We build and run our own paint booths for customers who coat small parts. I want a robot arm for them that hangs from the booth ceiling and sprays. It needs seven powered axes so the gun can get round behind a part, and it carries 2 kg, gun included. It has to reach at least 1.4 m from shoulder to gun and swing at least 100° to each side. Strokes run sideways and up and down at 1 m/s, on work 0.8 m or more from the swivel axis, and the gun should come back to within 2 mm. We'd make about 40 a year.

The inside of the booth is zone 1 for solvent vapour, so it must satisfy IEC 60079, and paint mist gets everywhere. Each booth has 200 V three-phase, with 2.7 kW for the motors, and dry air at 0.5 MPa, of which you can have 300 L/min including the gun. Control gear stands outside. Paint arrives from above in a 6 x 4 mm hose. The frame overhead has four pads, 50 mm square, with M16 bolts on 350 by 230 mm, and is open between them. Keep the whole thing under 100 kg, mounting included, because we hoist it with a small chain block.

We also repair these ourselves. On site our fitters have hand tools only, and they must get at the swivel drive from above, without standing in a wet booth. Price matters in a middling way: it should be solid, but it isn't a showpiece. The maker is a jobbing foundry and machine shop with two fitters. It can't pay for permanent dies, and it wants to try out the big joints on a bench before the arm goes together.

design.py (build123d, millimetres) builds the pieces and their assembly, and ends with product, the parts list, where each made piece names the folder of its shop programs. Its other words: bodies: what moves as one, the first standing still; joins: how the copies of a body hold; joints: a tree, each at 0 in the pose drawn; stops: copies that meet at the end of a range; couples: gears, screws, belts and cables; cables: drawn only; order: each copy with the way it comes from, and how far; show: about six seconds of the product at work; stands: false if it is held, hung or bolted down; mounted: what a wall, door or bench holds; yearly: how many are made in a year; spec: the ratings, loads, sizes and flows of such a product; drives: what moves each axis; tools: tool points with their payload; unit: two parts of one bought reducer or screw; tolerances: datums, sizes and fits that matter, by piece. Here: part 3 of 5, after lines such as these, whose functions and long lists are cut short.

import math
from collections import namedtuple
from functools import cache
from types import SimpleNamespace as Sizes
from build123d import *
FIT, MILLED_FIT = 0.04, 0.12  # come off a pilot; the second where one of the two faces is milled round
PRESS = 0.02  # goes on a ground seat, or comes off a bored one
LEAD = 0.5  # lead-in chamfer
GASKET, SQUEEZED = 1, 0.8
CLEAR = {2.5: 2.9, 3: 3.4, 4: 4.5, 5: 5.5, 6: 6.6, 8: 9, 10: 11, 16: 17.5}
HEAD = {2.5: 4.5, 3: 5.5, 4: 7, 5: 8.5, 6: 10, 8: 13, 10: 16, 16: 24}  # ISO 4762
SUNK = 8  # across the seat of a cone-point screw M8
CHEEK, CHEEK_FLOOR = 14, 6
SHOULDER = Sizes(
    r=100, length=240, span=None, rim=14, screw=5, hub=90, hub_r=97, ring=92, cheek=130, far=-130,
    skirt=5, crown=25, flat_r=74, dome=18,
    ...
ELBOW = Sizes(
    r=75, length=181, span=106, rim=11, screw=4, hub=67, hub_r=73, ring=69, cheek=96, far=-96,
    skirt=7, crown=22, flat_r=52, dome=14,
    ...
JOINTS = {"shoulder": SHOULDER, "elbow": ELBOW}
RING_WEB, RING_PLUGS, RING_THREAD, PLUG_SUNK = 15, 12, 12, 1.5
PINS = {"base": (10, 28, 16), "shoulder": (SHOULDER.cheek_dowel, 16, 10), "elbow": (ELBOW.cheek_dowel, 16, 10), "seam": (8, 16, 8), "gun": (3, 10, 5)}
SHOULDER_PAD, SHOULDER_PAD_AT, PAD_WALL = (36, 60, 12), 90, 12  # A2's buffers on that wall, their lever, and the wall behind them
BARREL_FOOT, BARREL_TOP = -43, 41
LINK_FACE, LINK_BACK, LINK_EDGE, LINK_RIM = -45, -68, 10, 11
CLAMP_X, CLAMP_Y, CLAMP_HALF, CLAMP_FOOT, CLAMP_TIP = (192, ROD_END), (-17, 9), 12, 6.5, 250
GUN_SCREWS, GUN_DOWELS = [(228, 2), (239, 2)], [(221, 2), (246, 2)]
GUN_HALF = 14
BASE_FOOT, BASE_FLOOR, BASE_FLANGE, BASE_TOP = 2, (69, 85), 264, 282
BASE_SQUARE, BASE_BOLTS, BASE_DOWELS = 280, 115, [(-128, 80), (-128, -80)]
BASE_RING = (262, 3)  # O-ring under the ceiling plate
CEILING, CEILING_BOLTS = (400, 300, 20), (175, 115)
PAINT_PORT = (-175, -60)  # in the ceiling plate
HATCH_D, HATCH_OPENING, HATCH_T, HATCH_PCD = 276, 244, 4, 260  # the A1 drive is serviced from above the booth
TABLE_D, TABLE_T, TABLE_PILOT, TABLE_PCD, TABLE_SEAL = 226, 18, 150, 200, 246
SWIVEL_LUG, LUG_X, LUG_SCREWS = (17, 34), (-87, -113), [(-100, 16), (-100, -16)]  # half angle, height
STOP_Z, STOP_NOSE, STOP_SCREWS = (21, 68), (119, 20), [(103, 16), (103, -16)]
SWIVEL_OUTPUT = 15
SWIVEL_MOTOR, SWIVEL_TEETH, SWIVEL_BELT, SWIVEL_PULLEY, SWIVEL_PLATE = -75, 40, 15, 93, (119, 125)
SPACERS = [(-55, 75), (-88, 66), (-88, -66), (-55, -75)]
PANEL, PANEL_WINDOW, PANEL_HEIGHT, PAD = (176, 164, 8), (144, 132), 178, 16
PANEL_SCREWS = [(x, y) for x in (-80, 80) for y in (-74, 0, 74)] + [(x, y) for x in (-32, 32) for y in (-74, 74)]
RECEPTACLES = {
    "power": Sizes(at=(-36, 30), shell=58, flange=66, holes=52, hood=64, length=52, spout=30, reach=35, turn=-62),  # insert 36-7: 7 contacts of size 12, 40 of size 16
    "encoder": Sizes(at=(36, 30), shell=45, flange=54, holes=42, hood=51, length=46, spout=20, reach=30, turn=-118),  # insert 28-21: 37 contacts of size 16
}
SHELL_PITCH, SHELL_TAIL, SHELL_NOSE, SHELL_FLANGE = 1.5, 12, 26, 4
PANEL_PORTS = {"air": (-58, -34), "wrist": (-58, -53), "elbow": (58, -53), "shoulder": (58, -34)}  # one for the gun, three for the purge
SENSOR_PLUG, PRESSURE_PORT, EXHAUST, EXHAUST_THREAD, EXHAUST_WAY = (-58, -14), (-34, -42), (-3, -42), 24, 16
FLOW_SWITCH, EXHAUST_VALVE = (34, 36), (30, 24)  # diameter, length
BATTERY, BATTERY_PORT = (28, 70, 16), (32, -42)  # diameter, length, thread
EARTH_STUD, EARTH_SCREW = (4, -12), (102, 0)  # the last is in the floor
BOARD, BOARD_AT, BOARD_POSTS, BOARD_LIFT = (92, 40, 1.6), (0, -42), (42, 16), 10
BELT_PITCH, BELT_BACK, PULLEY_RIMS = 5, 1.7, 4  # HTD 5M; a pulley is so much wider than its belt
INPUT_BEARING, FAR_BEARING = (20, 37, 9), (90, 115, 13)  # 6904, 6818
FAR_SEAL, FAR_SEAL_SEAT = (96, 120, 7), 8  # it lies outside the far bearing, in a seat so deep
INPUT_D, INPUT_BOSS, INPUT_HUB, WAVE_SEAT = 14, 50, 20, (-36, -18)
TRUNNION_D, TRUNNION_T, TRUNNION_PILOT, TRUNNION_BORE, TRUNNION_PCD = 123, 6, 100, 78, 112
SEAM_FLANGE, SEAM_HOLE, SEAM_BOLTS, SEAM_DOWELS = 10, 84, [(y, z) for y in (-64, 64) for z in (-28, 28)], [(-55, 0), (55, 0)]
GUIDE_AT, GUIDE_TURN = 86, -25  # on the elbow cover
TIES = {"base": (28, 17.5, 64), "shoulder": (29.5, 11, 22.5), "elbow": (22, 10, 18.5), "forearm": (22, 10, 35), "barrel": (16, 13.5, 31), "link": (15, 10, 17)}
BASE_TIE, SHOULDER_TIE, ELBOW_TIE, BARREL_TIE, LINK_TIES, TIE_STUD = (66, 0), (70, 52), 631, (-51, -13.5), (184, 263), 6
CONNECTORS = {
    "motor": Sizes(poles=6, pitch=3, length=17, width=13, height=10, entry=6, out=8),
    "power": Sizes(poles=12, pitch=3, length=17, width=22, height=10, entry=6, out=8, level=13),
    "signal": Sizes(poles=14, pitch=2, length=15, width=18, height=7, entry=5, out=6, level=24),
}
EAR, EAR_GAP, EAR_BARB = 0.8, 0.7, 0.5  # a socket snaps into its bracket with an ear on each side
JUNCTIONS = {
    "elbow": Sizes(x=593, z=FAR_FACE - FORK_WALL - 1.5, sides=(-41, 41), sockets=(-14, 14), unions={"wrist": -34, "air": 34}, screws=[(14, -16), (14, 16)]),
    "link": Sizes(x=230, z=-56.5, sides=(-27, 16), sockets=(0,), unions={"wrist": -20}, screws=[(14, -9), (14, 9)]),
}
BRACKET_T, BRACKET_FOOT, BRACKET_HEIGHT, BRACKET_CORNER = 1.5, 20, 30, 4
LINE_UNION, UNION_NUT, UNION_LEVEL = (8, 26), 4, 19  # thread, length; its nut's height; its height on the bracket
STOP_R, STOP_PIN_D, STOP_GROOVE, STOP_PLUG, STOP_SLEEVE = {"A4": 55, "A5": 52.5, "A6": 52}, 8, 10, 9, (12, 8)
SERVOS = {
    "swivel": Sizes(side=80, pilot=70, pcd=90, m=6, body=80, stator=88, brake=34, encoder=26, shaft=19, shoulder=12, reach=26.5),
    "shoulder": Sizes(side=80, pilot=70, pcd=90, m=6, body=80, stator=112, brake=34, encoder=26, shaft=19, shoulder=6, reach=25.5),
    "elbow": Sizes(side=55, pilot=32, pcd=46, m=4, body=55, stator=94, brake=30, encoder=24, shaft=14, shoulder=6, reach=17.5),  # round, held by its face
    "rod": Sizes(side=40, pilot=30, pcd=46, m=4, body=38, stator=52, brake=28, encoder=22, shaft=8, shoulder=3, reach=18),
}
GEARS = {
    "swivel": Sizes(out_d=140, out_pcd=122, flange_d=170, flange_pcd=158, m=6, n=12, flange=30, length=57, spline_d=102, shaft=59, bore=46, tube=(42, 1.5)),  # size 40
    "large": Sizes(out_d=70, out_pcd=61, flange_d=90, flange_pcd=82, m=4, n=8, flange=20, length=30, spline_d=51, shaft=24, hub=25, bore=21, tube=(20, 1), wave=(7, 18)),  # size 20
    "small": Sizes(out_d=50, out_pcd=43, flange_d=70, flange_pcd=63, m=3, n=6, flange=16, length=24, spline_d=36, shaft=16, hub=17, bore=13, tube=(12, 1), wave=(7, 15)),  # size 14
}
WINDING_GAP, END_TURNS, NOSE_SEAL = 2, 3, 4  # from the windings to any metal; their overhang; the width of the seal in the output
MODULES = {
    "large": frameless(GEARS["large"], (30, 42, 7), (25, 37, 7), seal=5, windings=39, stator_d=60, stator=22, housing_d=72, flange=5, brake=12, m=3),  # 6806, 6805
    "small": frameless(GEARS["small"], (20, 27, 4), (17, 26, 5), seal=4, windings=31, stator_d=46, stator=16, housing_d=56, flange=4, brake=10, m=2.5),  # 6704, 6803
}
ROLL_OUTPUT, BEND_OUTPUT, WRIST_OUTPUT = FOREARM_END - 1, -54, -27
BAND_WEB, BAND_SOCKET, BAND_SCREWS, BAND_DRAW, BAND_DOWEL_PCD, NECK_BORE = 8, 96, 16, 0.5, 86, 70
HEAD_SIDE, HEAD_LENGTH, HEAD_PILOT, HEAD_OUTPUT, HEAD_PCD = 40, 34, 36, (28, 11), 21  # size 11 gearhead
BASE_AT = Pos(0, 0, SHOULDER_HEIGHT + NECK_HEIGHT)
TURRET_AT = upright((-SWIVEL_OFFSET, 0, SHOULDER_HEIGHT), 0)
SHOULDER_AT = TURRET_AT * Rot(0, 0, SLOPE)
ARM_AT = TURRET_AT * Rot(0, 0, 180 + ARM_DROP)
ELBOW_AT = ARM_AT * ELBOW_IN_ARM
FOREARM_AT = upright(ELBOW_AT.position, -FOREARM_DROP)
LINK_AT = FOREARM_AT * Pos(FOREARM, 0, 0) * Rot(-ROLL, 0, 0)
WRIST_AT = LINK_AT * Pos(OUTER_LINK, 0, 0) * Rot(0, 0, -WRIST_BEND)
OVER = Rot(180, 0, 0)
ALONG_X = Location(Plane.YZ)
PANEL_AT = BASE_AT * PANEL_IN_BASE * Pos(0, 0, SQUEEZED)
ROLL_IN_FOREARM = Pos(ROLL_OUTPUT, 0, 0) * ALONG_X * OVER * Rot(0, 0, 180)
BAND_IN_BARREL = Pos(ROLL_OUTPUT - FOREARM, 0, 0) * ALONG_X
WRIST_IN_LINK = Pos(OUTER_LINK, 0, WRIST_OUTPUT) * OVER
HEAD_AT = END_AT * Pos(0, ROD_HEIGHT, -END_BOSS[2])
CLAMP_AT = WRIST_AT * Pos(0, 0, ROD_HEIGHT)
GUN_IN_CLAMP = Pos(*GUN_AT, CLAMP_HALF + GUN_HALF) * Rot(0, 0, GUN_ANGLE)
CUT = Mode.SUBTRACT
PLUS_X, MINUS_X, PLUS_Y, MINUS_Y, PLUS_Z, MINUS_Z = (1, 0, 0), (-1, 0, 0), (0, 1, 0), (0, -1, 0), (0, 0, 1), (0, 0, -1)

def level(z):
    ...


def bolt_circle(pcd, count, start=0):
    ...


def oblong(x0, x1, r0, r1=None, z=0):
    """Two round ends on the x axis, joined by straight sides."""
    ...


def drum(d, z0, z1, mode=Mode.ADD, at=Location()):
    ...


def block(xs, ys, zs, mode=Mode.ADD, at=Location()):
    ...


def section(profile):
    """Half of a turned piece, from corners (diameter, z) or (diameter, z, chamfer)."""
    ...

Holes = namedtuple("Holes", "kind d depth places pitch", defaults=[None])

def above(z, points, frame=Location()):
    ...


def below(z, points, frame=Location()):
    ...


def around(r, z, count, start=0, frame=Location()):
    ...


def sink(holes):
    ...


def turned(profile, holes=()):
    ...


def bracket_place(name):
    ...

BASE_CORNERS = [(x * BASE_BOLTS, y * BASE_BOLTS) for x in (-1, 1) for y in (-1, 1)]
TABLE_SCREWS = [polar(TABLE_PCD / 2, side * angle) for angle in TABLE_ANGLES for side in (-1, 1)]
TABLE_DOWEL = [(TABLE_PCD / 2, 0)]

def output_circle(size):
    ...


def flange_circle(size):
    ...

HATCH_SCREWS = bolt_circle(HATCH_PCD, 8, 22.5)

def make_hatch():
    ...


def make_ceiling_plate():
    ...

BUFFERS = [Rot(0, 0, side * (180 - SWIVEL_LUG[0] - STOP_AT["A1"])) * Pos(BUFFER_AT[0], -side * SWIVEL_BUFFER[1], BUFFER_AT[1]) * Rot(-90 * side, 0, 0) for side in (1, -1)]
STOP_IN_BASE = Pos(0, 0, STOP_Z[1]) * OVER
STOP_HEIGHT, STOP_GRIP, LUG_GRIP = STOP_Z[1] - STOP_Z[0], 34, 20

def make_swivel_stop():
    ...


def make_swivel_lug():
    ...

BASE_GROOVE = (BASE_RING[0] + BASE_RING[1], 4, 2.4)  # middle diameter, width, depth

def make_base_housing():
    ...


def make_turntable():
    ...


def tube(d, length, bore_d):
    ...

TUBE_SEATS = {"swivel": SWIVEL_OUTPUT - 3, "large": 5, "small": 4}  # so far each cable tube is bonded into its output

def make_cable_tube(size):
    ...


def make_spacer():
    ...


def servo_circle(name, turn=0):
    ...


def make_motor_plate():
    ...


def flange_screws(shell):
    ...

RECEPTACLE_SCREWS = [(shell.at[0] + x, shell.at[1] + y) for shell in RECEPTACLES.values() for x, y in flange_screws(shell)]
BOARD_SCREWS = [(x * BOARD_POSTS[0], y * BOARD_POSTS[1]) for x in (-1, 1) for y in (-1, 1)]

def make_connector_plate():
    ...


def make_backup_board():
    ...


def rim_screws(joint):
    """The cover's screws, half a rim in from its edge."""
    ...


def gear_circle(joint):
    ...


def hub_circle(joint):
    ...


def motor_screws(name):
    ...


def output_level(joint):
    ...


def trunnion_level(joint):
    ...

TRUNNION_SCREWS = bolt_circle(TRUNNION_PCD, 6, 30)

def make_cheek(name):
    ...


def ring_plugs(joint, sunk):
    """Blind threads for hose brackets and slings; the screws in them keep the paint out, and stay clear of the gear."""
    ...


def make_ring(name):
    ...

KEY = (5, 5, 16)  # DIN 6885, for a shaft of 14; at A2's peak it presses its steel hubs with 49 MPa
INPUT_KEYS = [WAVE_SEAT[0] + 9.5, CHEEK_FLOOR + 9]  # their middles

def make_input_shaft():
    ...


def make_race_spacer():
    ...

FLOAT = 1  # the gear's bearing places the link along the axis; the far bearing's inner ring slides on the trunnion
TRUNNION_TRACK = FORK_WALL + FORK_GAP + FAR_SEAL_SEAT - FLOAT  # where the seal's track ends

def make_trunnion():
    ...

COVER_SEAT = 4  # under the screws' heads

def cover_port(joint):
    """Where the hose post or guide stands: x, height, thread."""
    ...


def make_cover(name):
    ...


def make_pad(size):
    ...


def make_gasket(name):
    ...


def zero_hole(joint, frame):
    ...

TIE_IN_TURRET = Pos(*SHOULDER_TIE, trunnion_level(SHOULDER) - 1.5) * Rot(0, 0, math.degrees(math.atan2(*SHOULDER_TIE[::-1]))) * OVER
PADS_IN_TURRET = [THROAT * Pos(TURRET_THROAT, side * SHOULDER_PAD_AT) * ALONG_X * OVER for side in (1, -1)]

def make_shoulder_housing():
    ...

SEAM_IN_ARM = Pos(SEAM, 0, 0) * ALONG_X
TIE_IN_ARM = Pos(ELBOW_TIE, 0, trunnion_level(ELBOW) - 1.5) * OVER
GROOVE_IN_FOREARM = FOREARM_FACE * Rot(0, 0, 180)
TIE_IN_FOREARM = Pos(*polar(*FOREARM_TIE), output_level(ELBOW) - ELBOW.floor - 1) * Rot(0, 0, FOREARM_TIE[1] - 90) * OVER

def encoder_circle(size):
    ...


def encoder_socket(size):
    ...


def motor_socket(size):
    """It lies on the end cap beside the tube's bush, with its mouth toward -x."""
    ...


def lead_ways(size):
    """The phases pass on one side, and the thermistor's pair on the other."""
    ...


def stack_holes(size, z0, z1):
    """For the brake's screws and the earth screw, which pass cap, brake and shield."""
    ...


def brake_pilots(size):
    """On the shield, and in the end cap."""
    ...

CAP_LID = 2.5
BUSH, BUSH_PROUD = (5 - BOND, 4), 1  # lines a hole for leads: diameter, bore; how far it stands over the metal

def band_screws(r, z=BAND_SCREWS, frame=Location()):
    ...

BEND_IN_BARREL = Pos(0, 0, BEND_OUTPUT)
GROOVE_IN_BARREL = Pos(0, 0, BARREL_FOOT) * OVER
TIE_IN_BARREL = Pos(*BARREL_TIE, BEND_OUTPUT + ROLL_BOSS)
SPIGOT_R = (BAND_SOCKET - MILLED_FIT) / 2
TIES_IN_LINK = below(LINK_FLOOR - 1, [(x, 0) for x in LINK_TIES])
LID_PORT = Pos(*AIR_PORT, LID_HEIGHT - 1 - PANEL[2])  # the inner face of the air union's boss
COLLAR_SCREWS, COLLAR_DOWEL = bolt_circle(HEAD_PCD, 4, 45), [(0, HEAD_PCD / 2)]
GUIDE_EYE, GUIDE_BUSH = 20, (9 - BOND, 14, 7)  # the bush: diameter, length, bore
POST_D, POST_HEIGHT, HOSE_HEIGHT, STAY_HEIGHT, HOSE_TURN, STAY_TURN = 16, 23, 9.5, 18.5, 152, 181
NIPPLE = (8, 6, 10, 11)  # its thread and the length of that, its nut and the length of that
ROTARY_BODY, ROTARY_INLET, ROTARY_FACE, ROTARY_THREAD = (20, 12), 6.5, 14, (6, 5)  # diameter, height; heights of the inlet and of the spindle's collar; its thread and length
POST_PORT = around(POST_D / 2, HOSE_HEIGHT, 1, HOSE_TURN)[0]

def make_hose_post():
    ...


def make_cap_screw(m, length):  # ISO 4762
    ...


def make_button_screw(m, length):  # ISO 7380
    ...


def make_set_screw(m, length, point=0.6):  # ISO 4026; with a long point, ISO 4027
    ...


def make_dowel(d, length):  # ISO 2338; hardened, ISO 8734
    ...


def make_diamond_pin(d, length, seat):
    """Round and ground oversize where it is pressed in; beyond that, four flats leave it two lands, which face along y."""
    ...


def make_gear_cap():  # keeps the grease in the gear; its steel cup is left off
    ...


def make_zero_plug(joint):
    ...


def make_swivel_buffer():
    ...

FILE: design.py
def make_stop_plug():
    return turned([(0, 0), (STOP_GROOVE, 0), (STOP_GROOVE, STOP_PLUG), (0, STOP_PLUG)])


def make_bearing_ring(bearing, inner):
    d, outer, width = bearing
    race = d + 0.32 * (outer - d)
    return tube(race, width, d) if inner else tube(outer, width, race + 0.5)


def make_far_bearing_ring(inner):
    d, outer, width = FAR_BEARING
    with BuildPart() as ring:
        add(make_bearing_ring(FAR_BEARING, inner))
        with Locations((0, 0, width / 2)):
            Torus((d + outer) / 4, 3.5 if inner else 3.6, mode=Mode.ADD if inner else CUT)
    return ring.part


def make_lip_seal(d, outer, width):
    return turned([(d - 0.3, 0.3 * width), (d + 2, 0), (outer + 0.2, 0), (outer + 0.2, width), (outer - 3, width), (outer - 3, 1.5), (d + 3, 1.5), (d + 3, 0.8 * width), (d + 1, 0.8 * width)])


def make_o_ring(d, cord):
    with BuildPart() as ring:
        Torus((d + cord) / 2, cord / 2)
    return ring.part


def make_key():
    with BuildPart() as key:
        with BuildSketch(Plane.YZ):
            SlotOverall(KEY[2], KEY[0], rotation=90)
        extrude(amount=KEY[1])
    return key.part


KEYS = {8: (3, 1.2), 14: (5, 2), 19: (6, 2.5)}  # DIN 6885: width, height over the shaft


def keyway(d, z0, z1, mode=CUT):
    width, height = KEYS[d]
    block((0, d / 2 + height + 0.3 * (mode == CUT)), (-width / 2, width / 2), (z0, z1), mode)


def pulley_d(teeth):
    return teeth * BELT_PITCH / math.pi - 1.14


PULLEY_SCREWS = bolt_circle(52, 4, 45)


def make_pulley(teeth, bore_d, belt, hub=None):
    """The washer on the shaft's end lies at the height of the hub, which is that of the belt's width unless given."""
    d, keyed, width, hub = pulley_d(teeth), bore_d in KEYS, belt + PULLEY_RIMS, hub or belt
    with BuildPart() as pulley:
        with BuildSketch(level(2)):
            Circle(d / 2)
            with PolarLocations(d / 2 - 0.5, teeth):
                Circle(1.5, mode=CUT)
        extrude(amount=width - 3)
        drum(bore_d + (10 if keyed else 13), 0, hub)
        drum(d + 6, 1, 2)
        drum(d + 6, width - 1, width)
        drum(bore_d, 0, hub + PULLEY_RIMS, CUT)
        if keyed:
            drum(bore_d + 6, hub, hub + PULLEY_RIMS, CUT)
            keyway(bore_d, 0, hub + PULLEY_RIMS)
        else:
            add(Pos(0, 0, -3) * tube(d + 4, 4, GEARS["swivel"].shaft + FIT))  # centres it on the gear's shaft
            sink([Holes("drill", CLEAR[3], width, above(width, PULLEY_SCREWS))])
    return pulley.part


def make_belt(teeth, centres, width):  # its teeth, 2.1 high, are left off
    r = pulley_d(teeth) / 2
    with BuildPart() as belt:
        extrude(oblong(0, centres, r + BELT_BACK, z=2.5), width, dir=(0, 0, 1))
        extrude(oblong(0, centres, r, z=2.5), width, dir=(0, 0, 1), mode=CUT)
    return belt.part


WASHER_T = 1.6


def servo_levels(servo):
    """The back of the stator, of the brake and of the encoder."""
    return -servo.stator, -servo.stator - servo.brake, -servo.stator - servo.brake - servo.encoder


def servo_holes(name):
    servo = SERVOS[name]
    if name == "rod":
        return [Holes("drill", CLEAR[servo.m], servo.side / 8, above(0, servo_circle(name)))]
    return [Holes("tap" if name == "elbow" else "thread", servo.m, 2 * servo.m, above(0, servo_circle(name)))]


def servo_shell(servo, z0, z1):
    if servo.side < 80:
        return drum(servo.body, z0, z1)
    with BuildSketch(level(z0)) as sketch:
        Rectangle(servo.body, servo.body)
        chamfer(sketch.vertices(), servo.body / 4.5)
    extrude(sketch.sketch, z1 - z0)


def make_servo_stator(name):
    servo = SERVOS[name]
    with BuildPart() as stator:
        with BuildSketch():
            if name == "elbow":
                Circle(servo.side / 2)
            else:
                RectangleRounded(servo.side, servo.side, servo.side / 10 if name != "rod" else 1)
        extrude(amount=-servo.side / 8)
        servo_shell(servo, -servo.stator, -servo.side / 8)
        drum(servo.pilot, 0, 2.5)
        drum(servo.body / 2 + 1, 10 - servo.stator, -14, CUT)
        drum(servo.shaft + 3.1, -servo.stator, 3, CUT)
        sink(servo_holes(name))
    return stator.part


def make_servo_brake(name):
    servo = SERVOS[name]
    front, back, _ = servo_levels(servo)
    with BuildPart() as brake:
        servo_shell(servo, back, front)
        drum(0.75 * servo.body, back + 5, back + 9, CUT)
        drum(servo.shaft + 3.1, back, front, CUT)
    return brake.part


def make_servo_encoder(name):
    servo = SERVOS[name]
    _, front, back = servo_levels(servo)
    with BuildPart() as encoder:
        drum(0.9 * servo.body, back, front)
        fillet(encoder.edges().group_by(Axis.Z)[0], 3)
        drum(0.9 * servo.body - 6, back + 4, front, CUT)
        if name == "swivel":
            block((0, 0.45 * servo.body + 8), (-8, 8), (back + 1, back + 3.9))
            block((0.42 * servo.body, 0.45 * servo.body + 8), (-8, 8), (back + 1, back + 15))  # the sockets for power and encoder
        else:
            block((-8, 8), (-5, 5), (back - 6, back))  # the sockets for power and encoder
    return encoder.part


def shaft_end_holes(name):
    return [] if name == "rod" else [Holes("tap", 5, 11, above(SERVOS[name].reach, [(0, 0)]))]


def make_servo_rotor(name):
    servo = SERVOS[name]
    front, back, _ = servo_levels(servo)
    with BuildPart() as rotor:
        drum(servo.shaft + 3, back - 8, servo.shoulder)
        drum(servo.body / 2, front + 12, -16)  # magnets
        drum(0.75 * servo.body - 2, back + 5.2, back + 8.8)  # brake disc
        drum(0.6 * servo.body, back - 8, back - 6)  # code disc
        drum(servo.shaft, servo.shoulder, servo.reach)
        keyway(servo.shaft, servo.shoulder + 0.5, servo.reach - 0.5, Mode.ADD)
        sink(shaft_end_holes(name))
    return rotor.part


def cup_gear_holes(joint):
    """In the fixed ring and in the output."""
    return ([Holes("thread", joint.flange_m, joint.flange_t, above(-RING_WEB, gear_circle(joint)))],
            [Holes("tap", joint.out_m, 17, below(-RING_WEB - joint.gear_length, hub_circle(joint)))])


def make_cup_gear_ring(joint):
    top, foot = -RING_WEB, -RING_WEB - joint.gear_length
    return turned([
        (joint.spline_d + 0.4, top), (joint.flange_d, top, LEAD), (joint.flange_d, top - joint.flange_t), (joint.body_d, top - joint.flange_t), (joint.body_d, foot + 5, 1),
        (joint.out_d + 0.2, foot + 5), (joint.out_d + 0.2, foot + 22.9), (joint.spline_d + 0.4, foot + 22.9)], cup_gear_holes(joint)[0])


def make_cup_gear_output(joint):
    top, foot = -RING_WEB - 2, -RING_WEB - joint.gear_length
    return turned([
        (26, foot), (joint.out_d, foot, LEAD), (joint.out_d, foot + 23), (joint.spline_d, foot + 23), (joint.spline_d, top), (joint.spline_d - 2, top),
        (joint.spline_d - 2, foot + 25), (26, foot + 25)], cup_gear_holes(joint)[1])


def make_cup_gear_wave(joint):
    with BuildPart() as wave:
        drum(joint.spline_d - 2.2, WAVE_SEAT[0] + 3, WAVE_SEAT[1])
        drum(30, WAVE_SEAT[0] - 0.5, WAVE_SEAT[1])
        drum(INPUT_D, WAVE_SEAT[0] - 0.5, WAVE_SEAT[1], CUT)
        keyway(INPUT_D, WAVE_SEAT[0] - 0.5, WAVE_SEAT[1])
    return wave.part


def gear_output_holes(size):
    return [Holes("tap", GEARS[size].m, 2.5 * GEARS[size].m + 1, below(0, output_circle(size)))]


def nose_seal(size):
    """In the output's front wall, on the rotor shaft: it keeps the grease out of the shaft's bore."""
    return GEARS[size].shaft, GEARS[size].shaft + 8, NOSE_SEAL


def shaft_seal(size):
    """In the motor housing's nose: it keeps the grease from motor, brake and encoder."""
    d, outer, _ = MODULES[size].front_bearing
    return d - 1, outer, MODULES[size].seal


def make_gear_output(size):
    gear = GEARS[size]
    teeth, back = gear.spline_d + 0.2, gear.length - 2.5
    front = [(teeth, 0)] if size == "swivel" else [(teeth, NOSE_SEAL + 1), (nose_seal(size)[1], NOSE_SEAL + 1), (nose_seal(size)[1], 0, LEAD)]
    return turned([*front, (gear.out_d, 0, LEAD), (gear.out_d, back), (teeth, back)], gear_output_holes(size))


def make_gear_flexspline(size):
    gear = GEARS[size]
    web, inner, rim = gear.length - 2, gear.spline_d - 1, 2 if size == "swivel" else NOSE_SEAL + 1.5
    middle = [(inner, web), (gear.shaft + 0.2, web), (gear.shaft + 0.2, gear.length + 10), (100, gear.length + 10), (100, gear.length)] if size == "swivel" else [(inner, gear.length)]
    return turned([
        *middle, (gear.flange_d, gear.length, LEAD), (gear.flange_d, gear.flange), (gear.out_d + 0.2, gear.flange), (gear.out_d + 0.2, web),
        (gear.spline_d, web), (gear.spline_d, rim), (inner, rim)], [Holes("drill", CLEAR[gear.m], gear.length - gear.flange, above(gear.length, flange_circle(size)))])


SWIVEL_WAVE_HOLES = [Holes("tap", 3, 10, above(SWIVEL_PULLEY - SWIVEL_OUTPUT, PULLEY_SCREWS))]

def make_gear_wave(size):
    gear = GEARS[size]
    if size != "swivel":
        return turned([(gear.hub, gear.wave[0]), (gear.spline_d - 1.2, gear.wave[0]), (gear.spline_d - 1.2, gear.wave[1]), (gear.hub, gear.wave[1])])
    end = SWIVEL_PULLEY - SWIVEL_OUTPUT
    return turned([(gear.bore, 3), (gear.spline_d - 1.2, 3), (gear.spline_d - 1.2, 25), (gear.shaft, 25), (gear.shaft, end), (gear.bore, end)], SWIVEL_WAVE_HOLES)


def make_frameless_stator(size):
    module = MODULES[size]
    z0, z1 = module.stator
    gap, turns, (front, back) = 0.64 * module.stator_d, module.stator_d - 6, (z0 + END_TURNS, z1 - END_TURNS)
    return turned([(gap + 1, front), (gap + 4, z0), (turns, z0), (turns, front), (module.stator_d, front), (module.stator_d, back), (turns, back), (turns, z1), (gap + 4, z1), (gap + 1, back)])


def make_frameless_rotor(size):
    module = MODULES[size]
    z0, z1 = module.stator
    return turned([(module.bearing[0] + 3, z0 + 2), (0.64 * module.stator_d, z0 + 2), (0.64 * module.stator_d, z1 - 2), (module.bearing[0] + 3, z1 - 2)])


def brake_threads(size):
    return [Holes("tap", 2.5, 5.5, above(MODULES[size].brake, encoder_circle(size)))]


def lead_holes(size, z, depth, count):
    return Holes("drill", BUSH[1], depth, above(z, lead_ways(size)[:count]))


def make_brake_coil(size):
    module, inner = MODULES[size], GEARS[size].shaft + 7
    z0, z1, disc, (recess, spigot) = module.shield, module.brake, module.stator_d - 15, brake_pilots(size)
    return turned([
        (inner, z0 + 1), (recess, z0 + 1), (recess, z0), (module.housing_d, z0), (module.housing_d, z1 - 1), (spigot - FIT, z1 - 1), (spigot - FIT, z1), (inner, z1),
        (inner, z0 + 5), (disc, z0 + 5), (disc, z0 + 2), (inner, z0 + 2)], [stack_holes(size, z0, z1), lead_holes(size, z1, z1 - z0, 2), *brake_threads(size)])


def make_brake_disc(size):
    module, d = MODULES[size], GEARS[size].shaft
    z0, disc = module.shield + 2, module.stator_d - 16
    return turned([(d, z0), (d + 6, z0), (d + 6, z0 + 0.2), (disc, z0 + 0.2), (disc, z0 + 2.8), (d + 6, z0 + 2.8), (d + 6, module.ring), (d, module.ring)])


def make_encoder_ring(size):
    module, d = MODULES[size], GEARS[size].shaft
    return turned([(d, module.ring), (d + 12, module.ring), (d + 12, module.ring + 4), (d, module.ring + 4)])


SOCKET_HEIGHT = 6  # of the encoder's socket, over a module's end cap


def make_encoder_head(size):
    module = MODULES[size]
    top = module.board + 1.6
    with BuildPart() as head:
        drum(brake_pilots(size)[1] - 0.2, module.board, top)
        for spot in encoder_circle(size):
            drum(5, module.brake, module.board, at=Pos(*spot))
        drum(8, top, module.cap + SOCKET_HEIGHT, at=Pos(*encoder_socket(size)))
        drum(GEARS[size].tube[0] + 3, module.board, top, CUT)
        sink([Holes("drill", CLEAR[2.5], top - module.brake, above(top, encoder_circle(size))), lead_holes(size, top, 1.6, 1)])
    return head.part


def lead_bush_length(size):
    return MODULES[size].shield - MODULES[size].foot + BUSH_PROUD


def make_lead_bush(size):
    return tube(BUSH[0], lead_bush_length(size), BUSH[1])


def make_cap_bush():
    d, way = BUSH
    return turned([(way, -CAP_LID), (d, -CAP_LID), (d, 0), (d + 2, 0), (d + 2, BUSH_PROUD), (way, BUSH_PROUD, LEAD)])


def make_tube_bush(size):
    d = GEARS[size].tube[0]
    return turned([(d + 0.2, -CAP_LID, 0.8), (d + 3 + PRESS, -CAP_LID), (d + 3 + PRESS, 0), (d + 6, 0), (d + 6, 1), (d + 0.2, 1)])


def make_module_tag(size):
    m = MODULES[size].m
    return tube(HEAD[m], 0.5, m + 0.2)


HEAD_CASE_HOLES = [Holes("drill", CLEAR[4], HEAD_LENGTH, above(0, servo_circle("rod")))]
HEAD_OUTPUT_HOLES = [Holes("tap", 3, 10, above(HEAD_OUTPUT[1], COLLAR_SCREWS)), Holes("pin", 3, 5, above(HEAD_OUTPUT[1], COLLAR_DOWEL))]


def make_gearhead_case():
    with BuildPart() as case:
        block((-HEAD_SIDE / 2, HEAD_SIDE / 2), (-HEAD_SIDE / 2, HEAD_SIDE / 2), (-HEAD_LENGTH, 0))
        drum(HEAD_PILOT, 0, 3)
        drum(HEAD_OUTPUT[0] + 0.2, -HEAD_LENGTH, 3, CUT)
        drum(SERVOS["rod"].pilot, -HEAD_LENGTH, 3 - HEAD_LENGTH, CUT)
        drum(HEAD_OUTPUT[0] + 4.2, -10.1, -3.9, CUT)  # its pair of bearings
        sink(HEAD_CASE_HOLES)
    return case.part


def make_gearhead_output():
    d, end = HEAD_OUTPUT
    return turned([(0, -12), (d - 2, -12), (d - 2, -28), (d, -28), (d, -10), (d + 4, -10), (d + 4, -4), (d, -4), (d, end, LEAD), (0, end)], HEAD_OUTPUT_HOLES)


def make_gearhead_wave():
    with BuildPart() as wave:
        drum(HEAD_OUTPUT[0] - 2.2, 3.1 - HEAD_LENGTH, -15)
        drum(16, -15, -12.1)
        drum(SERVOS["rod"].shaft, -HEAD_LENGTH, 0, CUT)
        keyway(SERVOS["rod"].shaft, -HEAD_LENGTH, 0)
    return wave.part


GUN_HOLES = [Holes("tap", 4, 9, below(CLAMP_HALF, GUN_SCREWS, GUN_IN_CLAMP.inverse())), Holes("pin", 3, 5, below(CLAMP_HALF, GUN_DOWELS, GUN_IN_CLAMP.inverse()))]
GUN_BACK, GUN_PORTS, UNION_LENGTH = 13, {"paint": (24, 6), "air": (34, -5)}, 18


def make_gun_body():
    with BuildPart() as gun:
        with BuildSketch():
            Polygon((-16, -17), (16, -17), (16, 17), (GUN_BACK, 17), (GUN_BACK, 41), (-3, 41), (-16, 24), align=None)
        extrude(amount=GUN_HALF, both=True)
        chamfer(gun.edges().group_by(Axis.Y)[0].filter_by(Axis.X), 3)
        add(ALONG_X * turned([(0, 16), (20, 16), (20, 19), (30, 19, 1), (30, 42, 2), (0, 42)]))  # the needle's piston
        sink(GUN_HOLES)
    return gun.part


def make_gun_cap():
    return turned([(0, 0), (26, 0), (26, 3), (34, 3, 1), (34, 17, 2), (28, 21), (0, 21)])


def make_gun_nozzle():
    with BuildPart() as nozzle:
        revolve(section([(1.5, 0), (24, 0), (22, 12, 1.5), (1.5, 12)]), Axis.Z)
        block((-15, 15), (-4.5, 4.5), (6, 12), CUT)  # between the horns
    return nozzle.part


def make_gun_union():
    return turned([(4, 0), (11, 0), (11, 8), (9, 8), (9, UNION_LENGTH, 1), (4, UNION_LENGTH)])


def make_receptacle(name):  # its contacts and its flange's gasket are left off
    shell = RECEPTACLES[name]
    d, mouth = shell.shell, PANEL[2] + SHELL_NOSE
    with BuildPart() as receptacle:
        revolve(section([(0, -SHELL_TAIL), (d, -SHELL_TAIL, 1), (d, mouth, 1), (d - 6, mouth), (d - 6, mouth - 14), (0, mouth - 14)]), Axis.Z)
        with BuildSketch(level(PANEL[2])):
            RectangleRounded(shell.flange, shell.flange, 5)
        extrude(amount=SHELL_FLANGE)
        block((d / 2 - 5, d / 2 - 2.5), (-1.5, 1.5), (mouth - 14, mouth - 1))  # the key
        sink([Holes("drill", CLEAR[4], SHELL_FLANGE, above(PANEL[2] + SHELL_FLANGE, flange_screws(shell)))])
    return receptacle.part


def coupling_thread(name):
    return [Holes("thread", RECEPTACLES[name].shell, SHELL_TAIL + 1, above(0, [(0, 0)]), SHELL_PITCH)]


def spout(name):
    """The mouth of a plug's cable clamp, with z along the cables."""
    shell = RECEPTACLES[name]
    return around(shell.reach, 3 + shell.spout / 2 - shell.length, 1, shell.turn)[0]


def make_harness_plug(name):
    shell = RECEPTACLES[name]
    with BuildPart() as plug:
        revolve(section([(0, -shell.length), (shell.shell, -shell.length, 2), (shell.shell, -18), (shell.hood, -18, 1), (shell.hood, 0, LEAD), (0, 0)]), Axis.Z)
        drum(shell.spout, -shell.reach, 0, at=spout(name))
        sink(coupling_thread(name))
    return plug.part


PORT, PORT_TAIL, SWITCH_TAIL = (14, 18), 10, 5  # a union's diameter and length; how far it and a switch stand out behind the wall
VALVE_SEAT = [Holes("thread", 20, PANEL[2] + 2, above(PANEL[2] + FLOW_SWITCH[1], [(0, 0)]), 1.5)]


def make_port(d, length, thread=10, way=4, tail=PORT_TAIL, wall=PANEL[2], holes=()):
    """A bulkhead fitting, valve or switch."""
    return turned([(way, -tail), (thread - 2, -tail), (thread - 2, 0), (thread, 0), (thread, wall), (d, wall), (d, wall + length, 1), (way, wall + length)], holes)


def make_battery_unit():
    """The cell lies outside the purged volume, under a screwed cap; the limiter is potted in the stem."""
    d, length, thread = BATTERY
    with BuildPart() as unit:
        add(make_port(d - 2, length - 2, thread, 0, SWITCH_TAIL))
        add(turned([(0, PANEL[2] + length - 16), (d, PANEL[2] + length - 16, LEAD), (d, PANEL[2] + length, 1.5), (0, PANEL[2] + length)]))
    return unit.part


def make_exhaust_valve():
    """Its mouth is closed by the spark arrester's grid."""
    mouth = PANEL[2] + EXHAUST_VALVE[1]
    with BuildPart() as valve:
        add(make_port(*EXHAUST_VALVE, VALVE_SEAT[0].d, EXHAUST_WAY, 1))
        drum(EXHAUST_WAY + 1, mouth - 1.5, mouth)
        sink([Holes("drill", 4.5, 1.5, above(mouth, [(0, 0), *bolt_circle(11, 6)]))])
    return valve.part


PAINT_VALVE = (18, 34)  # diameter, length without the hose's cap nut
PAINT_VALVE_THREAD = [Holes("thread", 8, PORT_TAIL + 1, below(0, [(0, 0)]), 1)]


def make_paint_valve():
    """It stands on the paint union, above the ceiling plate, and shuts when the hose below it tears; its piston and spring are left off."""
    d, length = PAINT_VALVE
    end = length + NIPPLE[3]
    return turned([(4, 0), (d, 0, LEAD), (d, length, 1), (NIPPLE[2], length), (NIPPLE[2], end, 1), (4, end)], PAINT_VALVE_THREAD)


def make_purge_nozzle():
    return turned([(2, -3), (4.8, -3), (4.8, 0), (6, 0), (6, CHEEK_FLOOR), (8, CHEEK_FLOOR), (8, CHEEK_FLOOR + 5, 1), (2, CHEEK_FLOOR + 5)])


def make_nipple():
    thread, screwed, nut, length = NIPPLE
    return turned([(4, -screwed), (thread, -screwed, LEAD), (thread, 0), (nut, 0), (nut, length, 1), (4, length)])


ROTARY_PORT, ROTARY_SPINDLE = around(ROTARY_BODY[0] / 2, ROTARY_INLET, 1, HOSE_TURN + 180)[0], 8


def rotary_journal(play):
    """The spindle in the body, with a bearing at each end; their balls and the seals are left off"""
    d, race, top = ROTARY_SPINDLE + play, ROTARY_SPINDLE + 4 + play, ROTARY_BODY[1]
    return [(0, 2 - play), (race, 2 - play), (race, 4 + play), (d, 4 + play), (d, top - 3 - play), (race, top - 3 - play), (race, top - 1 + play), (d, top - 1 + play), (d, top + 0.2)]


def make_rotary_body():
    d, top = ROTARY_BODY
    with BuildPart() as body:
        revolve(section([(0, -9), (10, -9, 1), (10, 0), (d, 0, 1.5), (d, top, LEAD), (0, top)]), Axis.Z)
        add(ROTARY_PORT * turned([(0, -2), (NIPPLE[2], -2), (NIPPLE[2], NIPPLE[3], 1), (0, NIPPLE[3])]))
        add(turned([*rotary_journal(FIT), (0, top + 0.2)]), mode=CUT)
        drum(ROTARY_SPINDLE + 5, ROTARY_INLET - 1.5, ROTARY_INLET + 1.5, CUT)
        drum(4, -d / 2, NIPPLE[3], CUT, ROTARY_PORT)
    return body.part


def make_rotary_spindle():
    thread, length = ROTARY_THREAD
    end = ROTARY_FACE + length
    with BuildPart() as spindle:
        revolve(section([*rotary_journal(0), (13, ROTARY_BODY[1] + 0.2), (13, ROTARY_FACE), (thread, ROTARY_FACE), (thread, end, LEAD), (0, end)]), Axis.Z)
        drum(3.5, ROTARY_INLET - 2, end, CUT)
        drum(3, -ROTARY_BODY[0], 0, CUT, ROTARY_PORT)
    return spindle.part


def make_earth_stud():
    return turned([(0, -10), (4.8, -10), (4.8, 0), (6, 0), (6, PANEL[2]), (12, PANEL[2]), (12, PANEL[2] + 9, LEAD), (6, PANEL[2] + 9), (6, PANEL[2] + 18, LEAD), (0, PANEL[2] + 18)])


def make_standoff():
    with BuildPart() as post:
        with BuildSketch():
            RegularPolygon(2.75, 6, major_radius=False)
        extrude(amount=-BOARD_LIFT)
        drum(3, 0, 4.5)
        drum(3, -BOARD_LIFT, 6 - BOARD_LIFT, CUT)
    return post.part


def stand_off(height):
    with BuildSketch() as sketch:
        RegularPolygon(3.5, 6, major_radius=False)
    extrude(sketch.sketch, height)
    drum(4, -TIE_STUD, 0)


def make_harness_tie(name):
    """The loop stands on the stand-off; in the barrel it lies flat, beside it."""
    width, height, middle = TIES[name]
    flat = name == "barrel"
    with BuildPart() as tie:
        with BuildSketch(Plane((0, -BARREL_TIE[1], middle), PLUS_Y, PLUS_Z) if flat else Plane((0, 0, middle), PLUS_Y, PLUS_X)):
            RectangleRounded(width + 2.4, height + 2.4, 3.2)
            RectangleRounded(width, height, 2, mode=CUT)
        extrude(amount=2.4, both=True)
        stand_off(middle + 3 if flat else middle - height / 2 - 0.6)
        if flat:
            block((-2, 2), (0, -BARREL_TIE[1] - width / 2 - 0.6), (middle - 2, middle + 2))
    return tie.part


def plug_nose(size, mode):
    block((-size.length / 2, size.entry - size.length / 2), (1 - size.width / 2, size.width / 2 - 1), (1 - size.height / 2, size.height / 2 - 1), mode)


def make_socket(kind):  # contacts and latch are left off
    size, web = CONNECTORS[kind], BRACKET_T / 2
    mouth, side = -size.length / 2, size.width / 2
    ear = side + EAR_GAP + EAR
    with BuildPart() as half:
        Box(size.length, size.width, size.height)
        plug_nose(size, CUT)
        if kind != "motor":
            with BuildSketch():
                Polygon((mouth, side), (mouth + 1, side), (mouth + 1, ear - EAR), (0, ear - EAR), (0, ear), (-web, ear), (-web, ear + EAR_BARB), (-web - 2, ear), (mouth, ear), align=None)
                with Locations((web, side)):
                    Rectangle(1.5, EAR_GAP + EAR + 1, align=Align.MIN)
                mirror(about=Plane.XZ)
            extrude(amount=2, both=True)
    return half.part


def make_plug(kind):
    size = CONNECTORS[kind]
    with BuildPart() as half:
        block((-size.length / 2 - size.out, -size.length / 2), (0.5 - size.width / 2, size.width / 2 - 0.5), (0.5 - size.height / 2, size.height / 2 - 0.5))
        plug_nose(size, Mode.ADD)
    return half.part


def union_hexagon(z0, z1, bore_d):
    with BuildSketch(level(z0)) as sketch:
        RegularPolygon(5, 6, major_radius=False, rotation=30)
        Circle(bore_d / 2, mode=CUT)
    extrude(sketch.sketch, z1 - z0)


def make_line_union():
    d, length = LINE_UNION
    with BuildPart() as union:
        add(turned([(2.5, -length / 2), (d, -length / 2, LEAD), (d, length / 2, LEAD), (2.5, length / 2)]))
        union_hexagon(BRACKET_T / 2, BRACKET_T / 2 + UNION_NUT, 2.5)
    return union.part


def make_union_nut():
    with BuildPart() as nut:
        union_hexagon(0, UNION_NUT, LINE_UNION[0])
    return nut.part


HOSE_D, AIR_HOSE_D = 6, 5
HOSE_PAIR = (HOSE_D + AIR_HOSE_D) / 2  # between their middles


def make_hose_tie(tail, lean, pair=0):
    """Round a hose on the z axis and, so far along -y, a second; the tail leaves along x and leans toward -z."""
    with BuildPart() as tie:
        for grow, mode in ((1, Mode.ADD), (0, CUT)):
            with BuildSketch():
                with Locations((0, -pair / 2)):
                    RectangleRounded(HOSE_D + 2 * grow, HOSE_D + pair + 2 * grow, HOSE_D / 2 + grow - 0.1)
            extrude(amount=1.25, both=True, mode=mode)
        block((HOSE_D / 2 + 0.2, HOSE_D / 2 + 5), (-2, 2), (-2.2, 2.2))  # the head
        block((0, tail), (-0.5, 0.5), (-1.25, 1.25), at=Pos(HOSE_D / 2 + 3, 0, 0) * Rot(0, lean, 0))
    return tie.part


# ================================================================ assembly
ARM_FRAMES = {"shoulder": SHOULDER_AT, "elbow": ELBOW_AT}
CHEEK_AT = {name: ARM_FRAMES[name] * Pos(0, 0, joint.cheek) for name, joint in JOINTS.items()}
TRUNNION_AT = {name: ARM_FRAMES[name] * Pos(0, 0, trunnion_level(joint)) for name, joint in JOINTS.items()}
HUB_AT = {"shoulder": ARM_AT, "elbow": FOREARM_AT}
# The output's bolt circle turns with the link.
OUTPUT_AT = {name: HUB_AT[name] * Pos(0, 0, joint.cheek) for name, joint in JOINTS.items()}
COVER_AT = {name: [CHEEK_AT[name] * Pos(0, 0, CHEEK + SQUEEZED), ARM_FRAMES[name] * Pos(0, 0, joint.far - SQUEEZED) * OVER] for name, joint in JOINTS.items()}
SERVO_AT = {
    "swivel": BASE_AT * Pos(SWIVEL_MOTOR, 0, SWIVEL_PLATE[1]) * OVER,
    **{name: CHEEK_AT[name] * Pos(joint.motor_at, 0, 0) * Rot(0, 0, joint.motor_turn) for name, joint in JOINTS.items()},
    "rod": HEAD_AT * Pos(0, 0, -HEAD_LENGTH),
}
SWIVEL_AT = BASE_AT * Pos(0, 0, SWIVEL_OUTPUT)
BAND_AT = LINK_AT * BAND_IN_BARREL
MODULE_AT = {"large": [FOREARM_AT * ROLL_IN_FOREARM, LINK_AT * BEND_IN_BARREL], "small": [LINK_AT * WRIST_IN_LINK]}
MODULE_OUTPUT_AT = {"large": [BAND_AT * OVER, LINK_AT * BEND_IN_BARREL], "small": [WRIST_AT * Pos(0, 0, WRIST_OUTPUT) * OVER]}
CAP_AT = LINK_AT * Pos(0, 0, BARREL_TOP + SQUEEZED)
LID_AT = LINK_AT * Pos(0, 0, LINK_BACK - SQUEEZED) * OVER
PLUG_AT = {name: PANEL_AT * Pos(*shell.at) for name, shell in RECEPTACLES.items()}
BOARD_PLACE = PANEL_AT * Pos(*BOARD_AT, -BOARD_LIFT) * OVER
ROTARY_AT = COVER_AT["shoulder"][0] * Pos(0, 0, cover_port(SHOULDER)[1])
POST_AT = ROTARY_AT * Pos(0, 0, ROTARY_FACE)
GUIDE_PLACE = COVER_AT["elbow"][0] * Pos(GUIDE_AT, 0, cover_port(ELBOW)[1]) * Rot(0, 0, GUIDE_TURN)
SEATED = Pos(0, 0, -1)
TIE_AT = {"base": [BASE_AT * Pos(*BASE_TIE, BASE_FLOOR[1]) * SEATED], "shoulder": [TURRET_AT * TIE_IN_TURRET * SEATED], "elbow": [ARM_AT * TIE_IN_ARM * SEATED],
          "forearm": [FOREARM_AT * TIE_IN_FOREARM * SEATED], "barrel": [LINK_AT * TIE_IN_BARREL * SEATED], "link": [LINK_AT * place * SEATED for place in TIES_IN_LINK]}
JUNCTION_AT = {"elbow": ARM_AT * bracket_place("elbow"), "link": LINK_AT * bracket_place("link")}
CONNECTOR_AT = {
    "motor": [place * Pos(*motor_socket(size), module.cap + CONNECTORS["motor"].height / 2) for size, module in MODULES.items() for place in MODULE_AT[size]],
    **{kind: [JUNCTION_AT[name] * Pos(0, y, CONNECTORS[kind].level) for name, junction in JUNCTIONS.items() for y in junction.sockets] for kind in ("power", "signal")},
}
UNIONS_AT = [JUNCTION_AT[name] * Pos(0, y, UNION_LEVEL) * ALONG_X for name, junction in JUNCTIONS.items() for y in junction.unions.values()]
GROOVE_AT = {"A4": FOREARM_AT * GROOVE_IN_FOREARM, "A5": LINK_AT * GROOVE_IN_BARREL}
BAND_SCREW = 16  # long, with a point of 3 that stops 1 short of the cone's apex
BAND_SCREWS_AT = band_screws(SPIGOT_R - SUNK / 2 + BAND_DRAW + 1 + BAND_SCREW, frame=BAND_AT)
PAINT_UNION_AT = BASE_AT * Pos(*PAINT_PORT, BASE_TOP + CEILING[2]) * OVER
VALVE_AT = PANEL_AT * Pos(*EXHAUST, FLOW_SWITCH[1])
HOSE_TIE_AT = LINK_AT * Location(Plane((195, -133, -76), x_dir=(5, 5, 2), z_dir=(5, -7, 5)))
GUIDE_TIE_AT, UPPER_TIE_AT = (GUIDE_PLACE * Pos(0, y, GUIDE_EYE) * Rot(90, 0, 0) for y in (-10, 10))
HATCH_AT = BASE_AT * Pos(0, 0, BASE_TOP + CEILING[2] + SQUEEZED)
STAY_AT = POST_AT * Rot(0, 0, STAY_TURN) * Pos(POST_D / 2, 0, STAY_HEIGHT)
GASKET_SEAT = Pos(0, 0, (-GASKET - SQUEEZED) / 2)
SHAFT_ENDS = {  # where a washer and a screw hold a pulley or a wave generator
    "14": [CHEEK_AT[name] * place for name in JOINTS for place in (Pos(0, 0, WAVE_SEAT[0] - 0.5) * OVER, Pos(0, 0, CHEEK_FLOOR + INPUT_HUB))] + [SERVO_AT["elbow"] * Pos(0, 0, CHEEK_FLOOR + ELBOW.belt)],
    "19": [SERVO_AT[name] * Pos(0, 0, SERVOS[name].shoulder + belt) for name, belt in (("swivel", SWIVEL_BELT), ("shoulder", SHOULDER.belt))],
}


def at(places, piece):
    return [place * piece for place in places]


def each(frames, places):
    return [frame * place for frame in frames for place in places]


def pin_pair(z, points, frame):
    """The places of a dowel and its diamond pin, with x along the line between them: the one locates, and the other only clocks, so their distance may scatter."""
    (x0, y0), (x1, y1) = points
    return [place * Rot(0, 0, math.degrees(math.atan2(y1 - y0, x1 - x0))) for place in above(z, points, frame)]


PINS_AT = {name: pin_pair(face - PINS[name][2], points, frame) for name, face, points, frame in (
    ("base", BASE_TOP, BASE_DOWELS, BASE_AT), *((name, 0, joint.cheek_dowels, CHEEK_AT[name]) for name, joint in JOINTS.items()),
    ("seam", 0, SEAM_DOWELS, ARM_AT * SEAM_IN_ARM), ("gun", CLAMP_HALF, GUN_DOWELS, CLAMP_AT))}


if __name__ == "__main__":
    cap, large, small = make_cap_screw, MODULES["large"], MODULES["small"]
    both, cheeks = MODULE_AT["large"], list(CHEEK_AT.values())
    input_bearings = each(cheeks, [Pos(0, 0, -RING_WEB), Pos(0, 0, CHEEK_FLOOR - INPUT_BEARING[2])])
    far_bearings = each(TRUNNION_AT.values(), [Pos(0, 0, TRUNNION_TRACK + FLOAT)])
    front_bearings = {size: each(MODULE_AT[size], [Pos(0, 0, module.front)]) for size, module in MODULES.items()}
    rotor_bearings = {size: each(MODULE_AT[size], [Pos(0, 0, module.sprung)]) for size, module in MODULES.items()}
    assembly = Compound(children=[
        BASE_AT * make_base_housing(),  # Base housing-1
        BASE_AT * Pos(0, 0, BASE_TOP) * make_ceiling_plate(),  # Ceiling plate-1
        BASE_AT * Pos(0, 0, BASE_TOP - BASE_GROOVE[2] / 2) * make_o_ring(*BASE_RING),  # Base O-ring-1
        *at(below(BASE_FLANGE + 1, BASE_CORNERS, BASE_AT), cap(16, 35)),  # Base bolt
        HATCH_AT * make_hatch(),  # Hatch-1
        HATCH_AT * GASKET_SEAT * make_gasket("hatch"),  # Hatch gasket-1
        *at(above(HATCH_T, HATCH_SCREWS, HATCH_AT), cap(5, 12)),  # Hatch screw
        PINS_AT["base"][0] * make_dowel(*PINS["base"][:2]),  # Base dowel-1
        PINS_AT["base"][1] * make_diamond_pin(*PINS["base"]),  # Base diamond pin-1
        PANEL_AT * make_connector_plate(),  # Connector plate-1
        PANEL_AT * GASKET_SEAT * make_gasket("panel"),  # Connector gasket-1
        *at(above(PANEL[2], PANEL_SCREWS, PANEL_AT), cap(5, 16)),  # Connector plate screw
        PLUG_AT["power"] * make_receptacle("power"),  # Receptacle-1
        PLUG_AT["encoder"] * make_receptacle("encoder"),  # Encoder receptacle-1
        *at(above(PANEL[2] + SHELL_FLANGE, RECEPTACLE_SCREWS, PANEL_AT), cap(4, 12)),  # Receptacle screw
        PLUG_AT["power"] * make_harness_plug("power"),  # Harness plug-1
        PLUG_AT["encoder"] * make_harness_plug("encoder"),  # Encoder harness plug-1
        PANEL_AT * Pos(*BATTERY_PORT) * make_battery_unit(),  # Battery unit-1
        *at([*above(0, PANEL_PORTS.values(), PANEL_AT), LID_AT * LID_PORT], make_port(*PORT)),  # Bulkhead union
        PAINT_UNION_AT * make_port(*PORT, wall=CEILING[2]),  # Paint union-1
        PAINT_UNION_AT * OVER * make_paint_valve(),  # Paint valve-1
        PANEL_AT * Pos(*SENSOR_PLUG) * make_port(16, 14, 12, 0),  # Sensor receptacle-1
        PANEL_AT * Pos(*EXHAUST) * make_port(*FLOW_SWITCH, EXHAUST_THREAD, EXHAUST_WAY, SWITCH_TAIL, holes=VALVE_SEAT),  # Flow switch-1
        VALVE_AT * make_exhaust_valve(),  # Exhaust valve-1
        PANEL_AT * Pos(*EARTH_STUD) * make_earth_stud(),  # Earth stud-1
        BASE_AT * Pos(*EARTH_SCREW, BASE_FLOOR[1] - 1) * tube(10, 1, 5.3),  # Earth tag-1
        BASE_AT * Pos(*EARTH_SCREW, BASE_FLOOR[1]) * cap(5, 12),  # Earth screw-1
        PANEL_AT * Pos(*PRESSURE_PORT) * make_port(20, 38, tail=SWITCH_TAIL),  # Pressure switch-1
        *at(above(0, BOARD_SCREWS, PANEL_AT * Pos(*BOARD_AT)), make_standoff()),  # Board standoff
        BOARD_PLACE * make_backup_board(),  # Backup board-1
        *at(above(BOARD[2], BOARD_SCREWS, BOARD_PLACE), cap(3, 6)),  # Board screw
        SWIVEL_AT * make_gear_flexspline("swivel"),  # Swivel flexspline-1
        SWIVEL_AT * make_gear_output("swivel"),  # Swivel circular spline-1
        SWIVEL_AT * make_gear_wave("swivel"),  # Swivel wave generator-1
        *at(below(GEARS["swivel"].flange, flange_circle("swivel"), SWIVEL_AT), cap(6, 40)),  # Swivel gear screw
        BASE_AT * Pos(0, 0, BASE_FOOT + 1) * make_lip_seal(TABLE_D, TABLE_SEAL, 8),  # Swivel seal-1
        BASE_AT * STOP_IN_BASE * make_swivel_stop(),  # Swivel stop-1
        *at(above(STOP_GRIP, STOP_SCREWS, BASE_AT * STOP_IN_BASE), cap(10, 50)),  # Stop screw
        *at(each([BASE_AT], BUFFERS), make_swivel_buffer()),  # Swivel buffer
        BASE_AT * Pos(0, 0, TABLE_T) * make_swivel_lug(),  # Swivel lug-1
        *at(above(TABLE_T + LUG_GRIP, LUG_SCREWS, BASE_AT), cap(10, 35)),  # Lug screw
        BASE_AT * Pos(0, 0, SWIVEL_PULLEY) * make_pulley(SWIVEL_TEETH, 45, SWIVEL_BELT),  # Swivel gear pulley-1
        *at(above(SWIVEL_PULLEY + SWIVEL_BELT + PULLEY_RIMS, PULLEY_SCREWS, BASE_AT), cap(3, 25)),  # Swivel pulley screw
        SERVO_AT["swivel"] * Pos(0, 0, SERVOS["swivel"].shoulder) * make_pulley(SWIVEL_TEETH, 19, SWIVEL_BELT),  # Swivel motor pulley-1
        BASE_AT * Pos(SWIVEL_MOTOR, 0, SWIVEL_PULLEY) * make_belt(SWIVEL_TEETH, -SWIVEL_MOTOR, SWIVEL_BELT),  # Swivel belt-1
        *at(above(BASE_FLOOR[1] - 1, SPACERS, BASE_AT), make_spacer()),  # Motor spacer
        BASE_AT * Pos(0, 0, SWIVEL_PLATE[0]) * make_motor_plate(),  # Motor plate-1
        *at(above(SWIVEL_PLATE[1], SPACERS, BASE_AT), cap(8, 55)),  # Motor plate screw
        SERVO_AT["swivel"] * make_servo_stator("swivel"),  # Swivel stator-1
        SERVO_AT["swivel"] * make_servo_rotor("swivel"),  # Swivel rotor-1
        SERVO_AT["swivel"] * make_servo_brake("swivel"),  # Swivel brake-1
        SERVO_AT["swivel"] * make_servo_encoder("swivel"),  # Swivel encoder-1
        *at(above(SWIVEL_PLATE[1] - SWIVEL_PLATE[0], servo_circle("swivel"), SERVO_AT["swivel"]), cap(6, 16)),  # Swivel motor screw
        BASE_AT * make_turntable(),  # Turntable-1
        SWIVEL_AT * Pos(0, 0, -TUBE_SEATS["swivel"]) * make_cable_tube("swivel"),  # Swivel cable tube-1
        *at(below(3, output_circle("swivel"), BASE_AT), cap(6, 25)),  # Swivel output screw
        *at(above(TABLE_T - 9, TABLE_SCREWS, BASE_AT), cap(8, 25)),  # Turntable screw
        *at(above(-12, TABLE_DOWEL, BASE_AT), make_dowel(8, 24)),  # Turntable dowel
        TURRET_AT * make_shoulder_housing(),  # Shoulder housing-1

        *at(each([TURRET_AT], PADS_IN_TURRET), make_pad(SHOULDER_PAD)),  # Shoulder pad
        SHOULDER_AT * zero_hole(SHOULDER, Location()) * make_zero_plug(SHOULDER),  # Shoulder zero plug-1
        ELBOW_AT * zero_hole(ELBOW, Location()) * make_zero_plug(ELBOW),  # Elbow zero plug-1
        CHEEK_AT["shoulder"] * make_cheek("shoulder"),  # Shoulder cheek-1
        CHEEK_AT["elbow"] * make_cheek("elbow"),  # Elbow cheek-1
        *at([CHEEK_AT[name] * Pos(*joint.nozzle) for name, joint in JOINTS.items()], make_purge_nozzle()),  # Purge nozzle
        *at([place for name, joint in JOINTS.items() for place in above(CHEEK_FLOOR, joint.cheek_screws, CHEEK_AT[name])], cap(8, 20)),  # Cheek screw
        PINS_AT["shoulder"][0] * make_dowel(*PINS["shoulder"][:2]),  # Shoulder dowel-1
        PINS_AT["shoulder"][1] * make_diamond_pin(*PINS["shoulder"]),  # Shoulder diamond pin-1
        PINS_AT["elbow"][0] * make_dowel(*PINS["elbow"][:2]),  # Elbow dowel-1
        PINS_AT["elbow"][1] * make_diamond_pin(*PINS["elbow"]),  # Elbow diamond pin-1
        CHEEK_AT["shoulder"] * make_ring("shoulder"),  # Shoulder ring-1
        CHEEK_AT["elbow"] * make_ring("elbow"),  # Elbow ring-1
        *at([CHEEK_AT[name] * place for name, joint in JOINTS.items() for place in ring_plugs(joint, PLUG_SUNK)], make_set_screw(8, 8)),  # Ring screw
        CHEEK_AT["shoulder"] * make_cup_gear_ring(SHOULDER),  # Shoulder circular spline-1
        OUTPUT_AT["shoulder"] * make_cup_gear_output(SHOULDER),  # Shoulder flexspline-1
        CHEEK_AT["shoulder"] * make_cup_gear_wave(SHOULDER),  # Shoulder wave generator-1
        CHEEK_AT["elbow"] * make_cup_gear_ring(ELBOW),  # Elbow circular spline-1
        OUTPUT_AT["elbow"] * make_cup_gear_output(ELBOW),  # Elbow flexspline-1
        CHEEK_AT["elbow"] * make_cup_gear_wave(ELBOW),  # Elbow wave generator-1
        *at(above(CHEEK_FLOOR, gear_circle(SHOULDER), CHEEK_AT["shoulder"]), cap(8, 35)),  # Shoulder gear screw
        *at(above(CHEEK_FLOOR, gear_circle(ELBOW), CHEEK_AT["elbow"]), cap(5, 30)),  # Elbow gear screw
        *at(cheeks, make_input_shaft()),  # Input shaft
        *at(input_bearings, make_bearing_ring(INPUT_BEARING, True)),  # Input bearing inner
        *at(input_bearings, make_bearing_ring(INPUT_BEARING, False)),  # Input bearing outer
        *at(each(cheeks, [Pos(0, 0, INPUT_BEARING[2] - RING_WEB)]), make_race_spacer()),  # Bearing spacer
        *at([OUTPUT_AT[name] * Pos(0, 0, -RING_WEB - joint.gear_length) for name, joint in JOINTS.items()], make_gear_cap()),  # Gear cap
        *at(each(cheeks, [Pos(INPUT_D / 2 - 3, 0, z) for z in INPUT_KEYS]), make_key()),  # Key
        *at(SHAFT_ENDS["14"], tube(18, WASHER_T, 5.3)),  # End washer 18
        *at(SHAFT_ENDS["19"], tube(24, WASHER_T, 5.3)),  # End washer 24
        *at(each(SHAFT_ENDS["14"] + SHAFT_ENDS["19"], [Pos(0, 0, WASHER_T)]), make_button_screw(5, 12)),  # End screw
        CHEEK_AT["shoulder"] * Pos(0, 0, CHEEK_FLOOR) * make_pulley(SHOULDER.teeth, INPUT_D, SHOULDER.belt, INPUT_HUB),  # Shoulder gear pulley-1
        SERVO_AT["shoulder"] * Pos(0, 0, CHEEK_FLOOR) * make_pulley(SHOULDER.teeth, 19, SHOULDER.belt),  # Shoulder motor pulley-1
        CHEEK_AT["elbow"] * Pos(0, 0, CHEEK_FLOOR) * make_pulley(ELBOW.teeth, INPUT_D, ELBOW.belt, INPUT_HUB),  # Elbow gear pulley-1
        SERVO_AT["elbow"] * Pos(0, 0, CHEEK_FLOOR) * make_pulley(ELBOW.teeth, 14, ELBOW.belt),  # Elbow pulley-1
        CHEEK_AT["shoulder"] * Pos(0, 0, CHEEK_FLOOR) * make_belt(SHOULDER.teeth, SHOULDER.motor_at, SHOULDER.belt),  # Shoulder belt-1
        CHEEK_AT["elbow"] * Pos(0, 0, CHEEK_FLOOR) * make_belt(ELBOW.teeth, ELBOW.motor_at, ELBOW.belt),  # Elbow belt-1
        SERVO_AT["shoulder"] * make_servo_stator("shoulder"),  # Shoulder stator-1
        SERVO_AT["shoulder"] * make_servo_rotor("shoulder"),  # Shoulder rotor-1
        SERVO_AT["shoulder"] * make_servo_brake("shoulder"),  # Shoulder brake-1
        SERVO_AT["shoulder"] * make_servo_encoder("shoulder"),  # Shoulder encoder-1
        *at(above(CHEEK_FLOOR, motor_screws("shoulder"), CHEEK_AT["shoulder"]), cap(6, 16)),  # Shoulder motor screw
        SERVO_AT["elbow"] * make_servo_stator("elbow"),  # Elbow stator-1
        SERVO_AT["elbow"] * make_servo_rotor("elbow"),  # Elbow rotor-1
        SERVO_AT["elbow"] * make_servo_brake("elbow"),  # Elbow brake-1
        SERVO_AT["elbow"] * make_servo_encoder("elbow"),  # Elbow encoder-1
        *at(above(CHEEK_FLOOR, motor_screws("elbow"), CHEEK_AT["elbow"]), cap(4, 12)),  # Elbow motor screw
        *at(TRUNNION_AT.values(), make_trunnion()),  # Trunnion
        *at(each(TRUNNION_AT.values(), below(-TRUNNION_T, TRUNNION_SCREWS)), cap(5, 16)),  # Trunnion screw
        *at(far_bearings, make_far_bearing_ring(True)),  # Far bearing inner
        *at(far_bearings, make_far_bearing_ring(False)),  # Far bearing outer
        *at([HUB_AT[name] * Pos(0, 0, LEAD - joint.hub) for name, joint in JOINTS.items()], make_lip_seal(*FAR_SEAL)),  # Far seal
        ARM_AT * Pos(0, 0, SHOULDER.hub - 8) * make_lip_seal(SHOULDER.body_d, SHOULDER.seal_d, 8),  # Shoulder seal-1
        FOREARM_AT * Pos(0, 0, ELBOW.hub - 8) * make_lip_seal(ELBOW.body_d, ELBOW.seal_d, 8),  # Elbow seal-1
        *at(below(output_level(SHOULDER) - SHOULDER.floor, hub_circle(SHOULDER), ARM_AT), tube(20, SHOULDER.out_washer, 10.5)),  # Shoulder hub washer
        *at(below(output_level(SHOULDER) - SHOULDER.floor - SHOULDER.out_washer, hub_circle(SHOULDER), ARM_AT), cap(10, 25)),  # Shoulder hub screw
        *at(below(output_level(ELBOW) - ELBOW.floor, hub_circle(ELBOW), FOREARM_AT), cap(8, 25)),  # Elbow hub screw
        *at(COVER_AT["shoulder"], make_cover("shoulder")),  # Shoulder cover
        *at(each(COVER_AT["shoulder"], [GASKET_SEAT]), make_gasket("shoulder")),  # Shoulder gasket
        *at(each(COVER_AT["shoulder"], above(COVER_SEAT, rim_screws(SHOULDER))), cap(5, 16)),  # Shoulder cover screw
        *at(COVER_AT["elbow"], make_cover("elbow")),  # Elbow cover
        *at(each(COVER_AT["elbow"], [GASKET_SEAT]), make_gasket("elbow")),  # Elbow gasket
        *at(each(COVER_AT["elbow"], above(COVER_SEAT, rim_screws(ELBOW))), cap(4, 12)),  # Elbow cover screw
        POST_AT * make_hose_post(),  # Hose post-1
        POST_AT * POST_PORT * make_nipple(),  # Hose nipple-1
        ROTARY_AT * make_rotary_body(),  # Paint swivel body-1
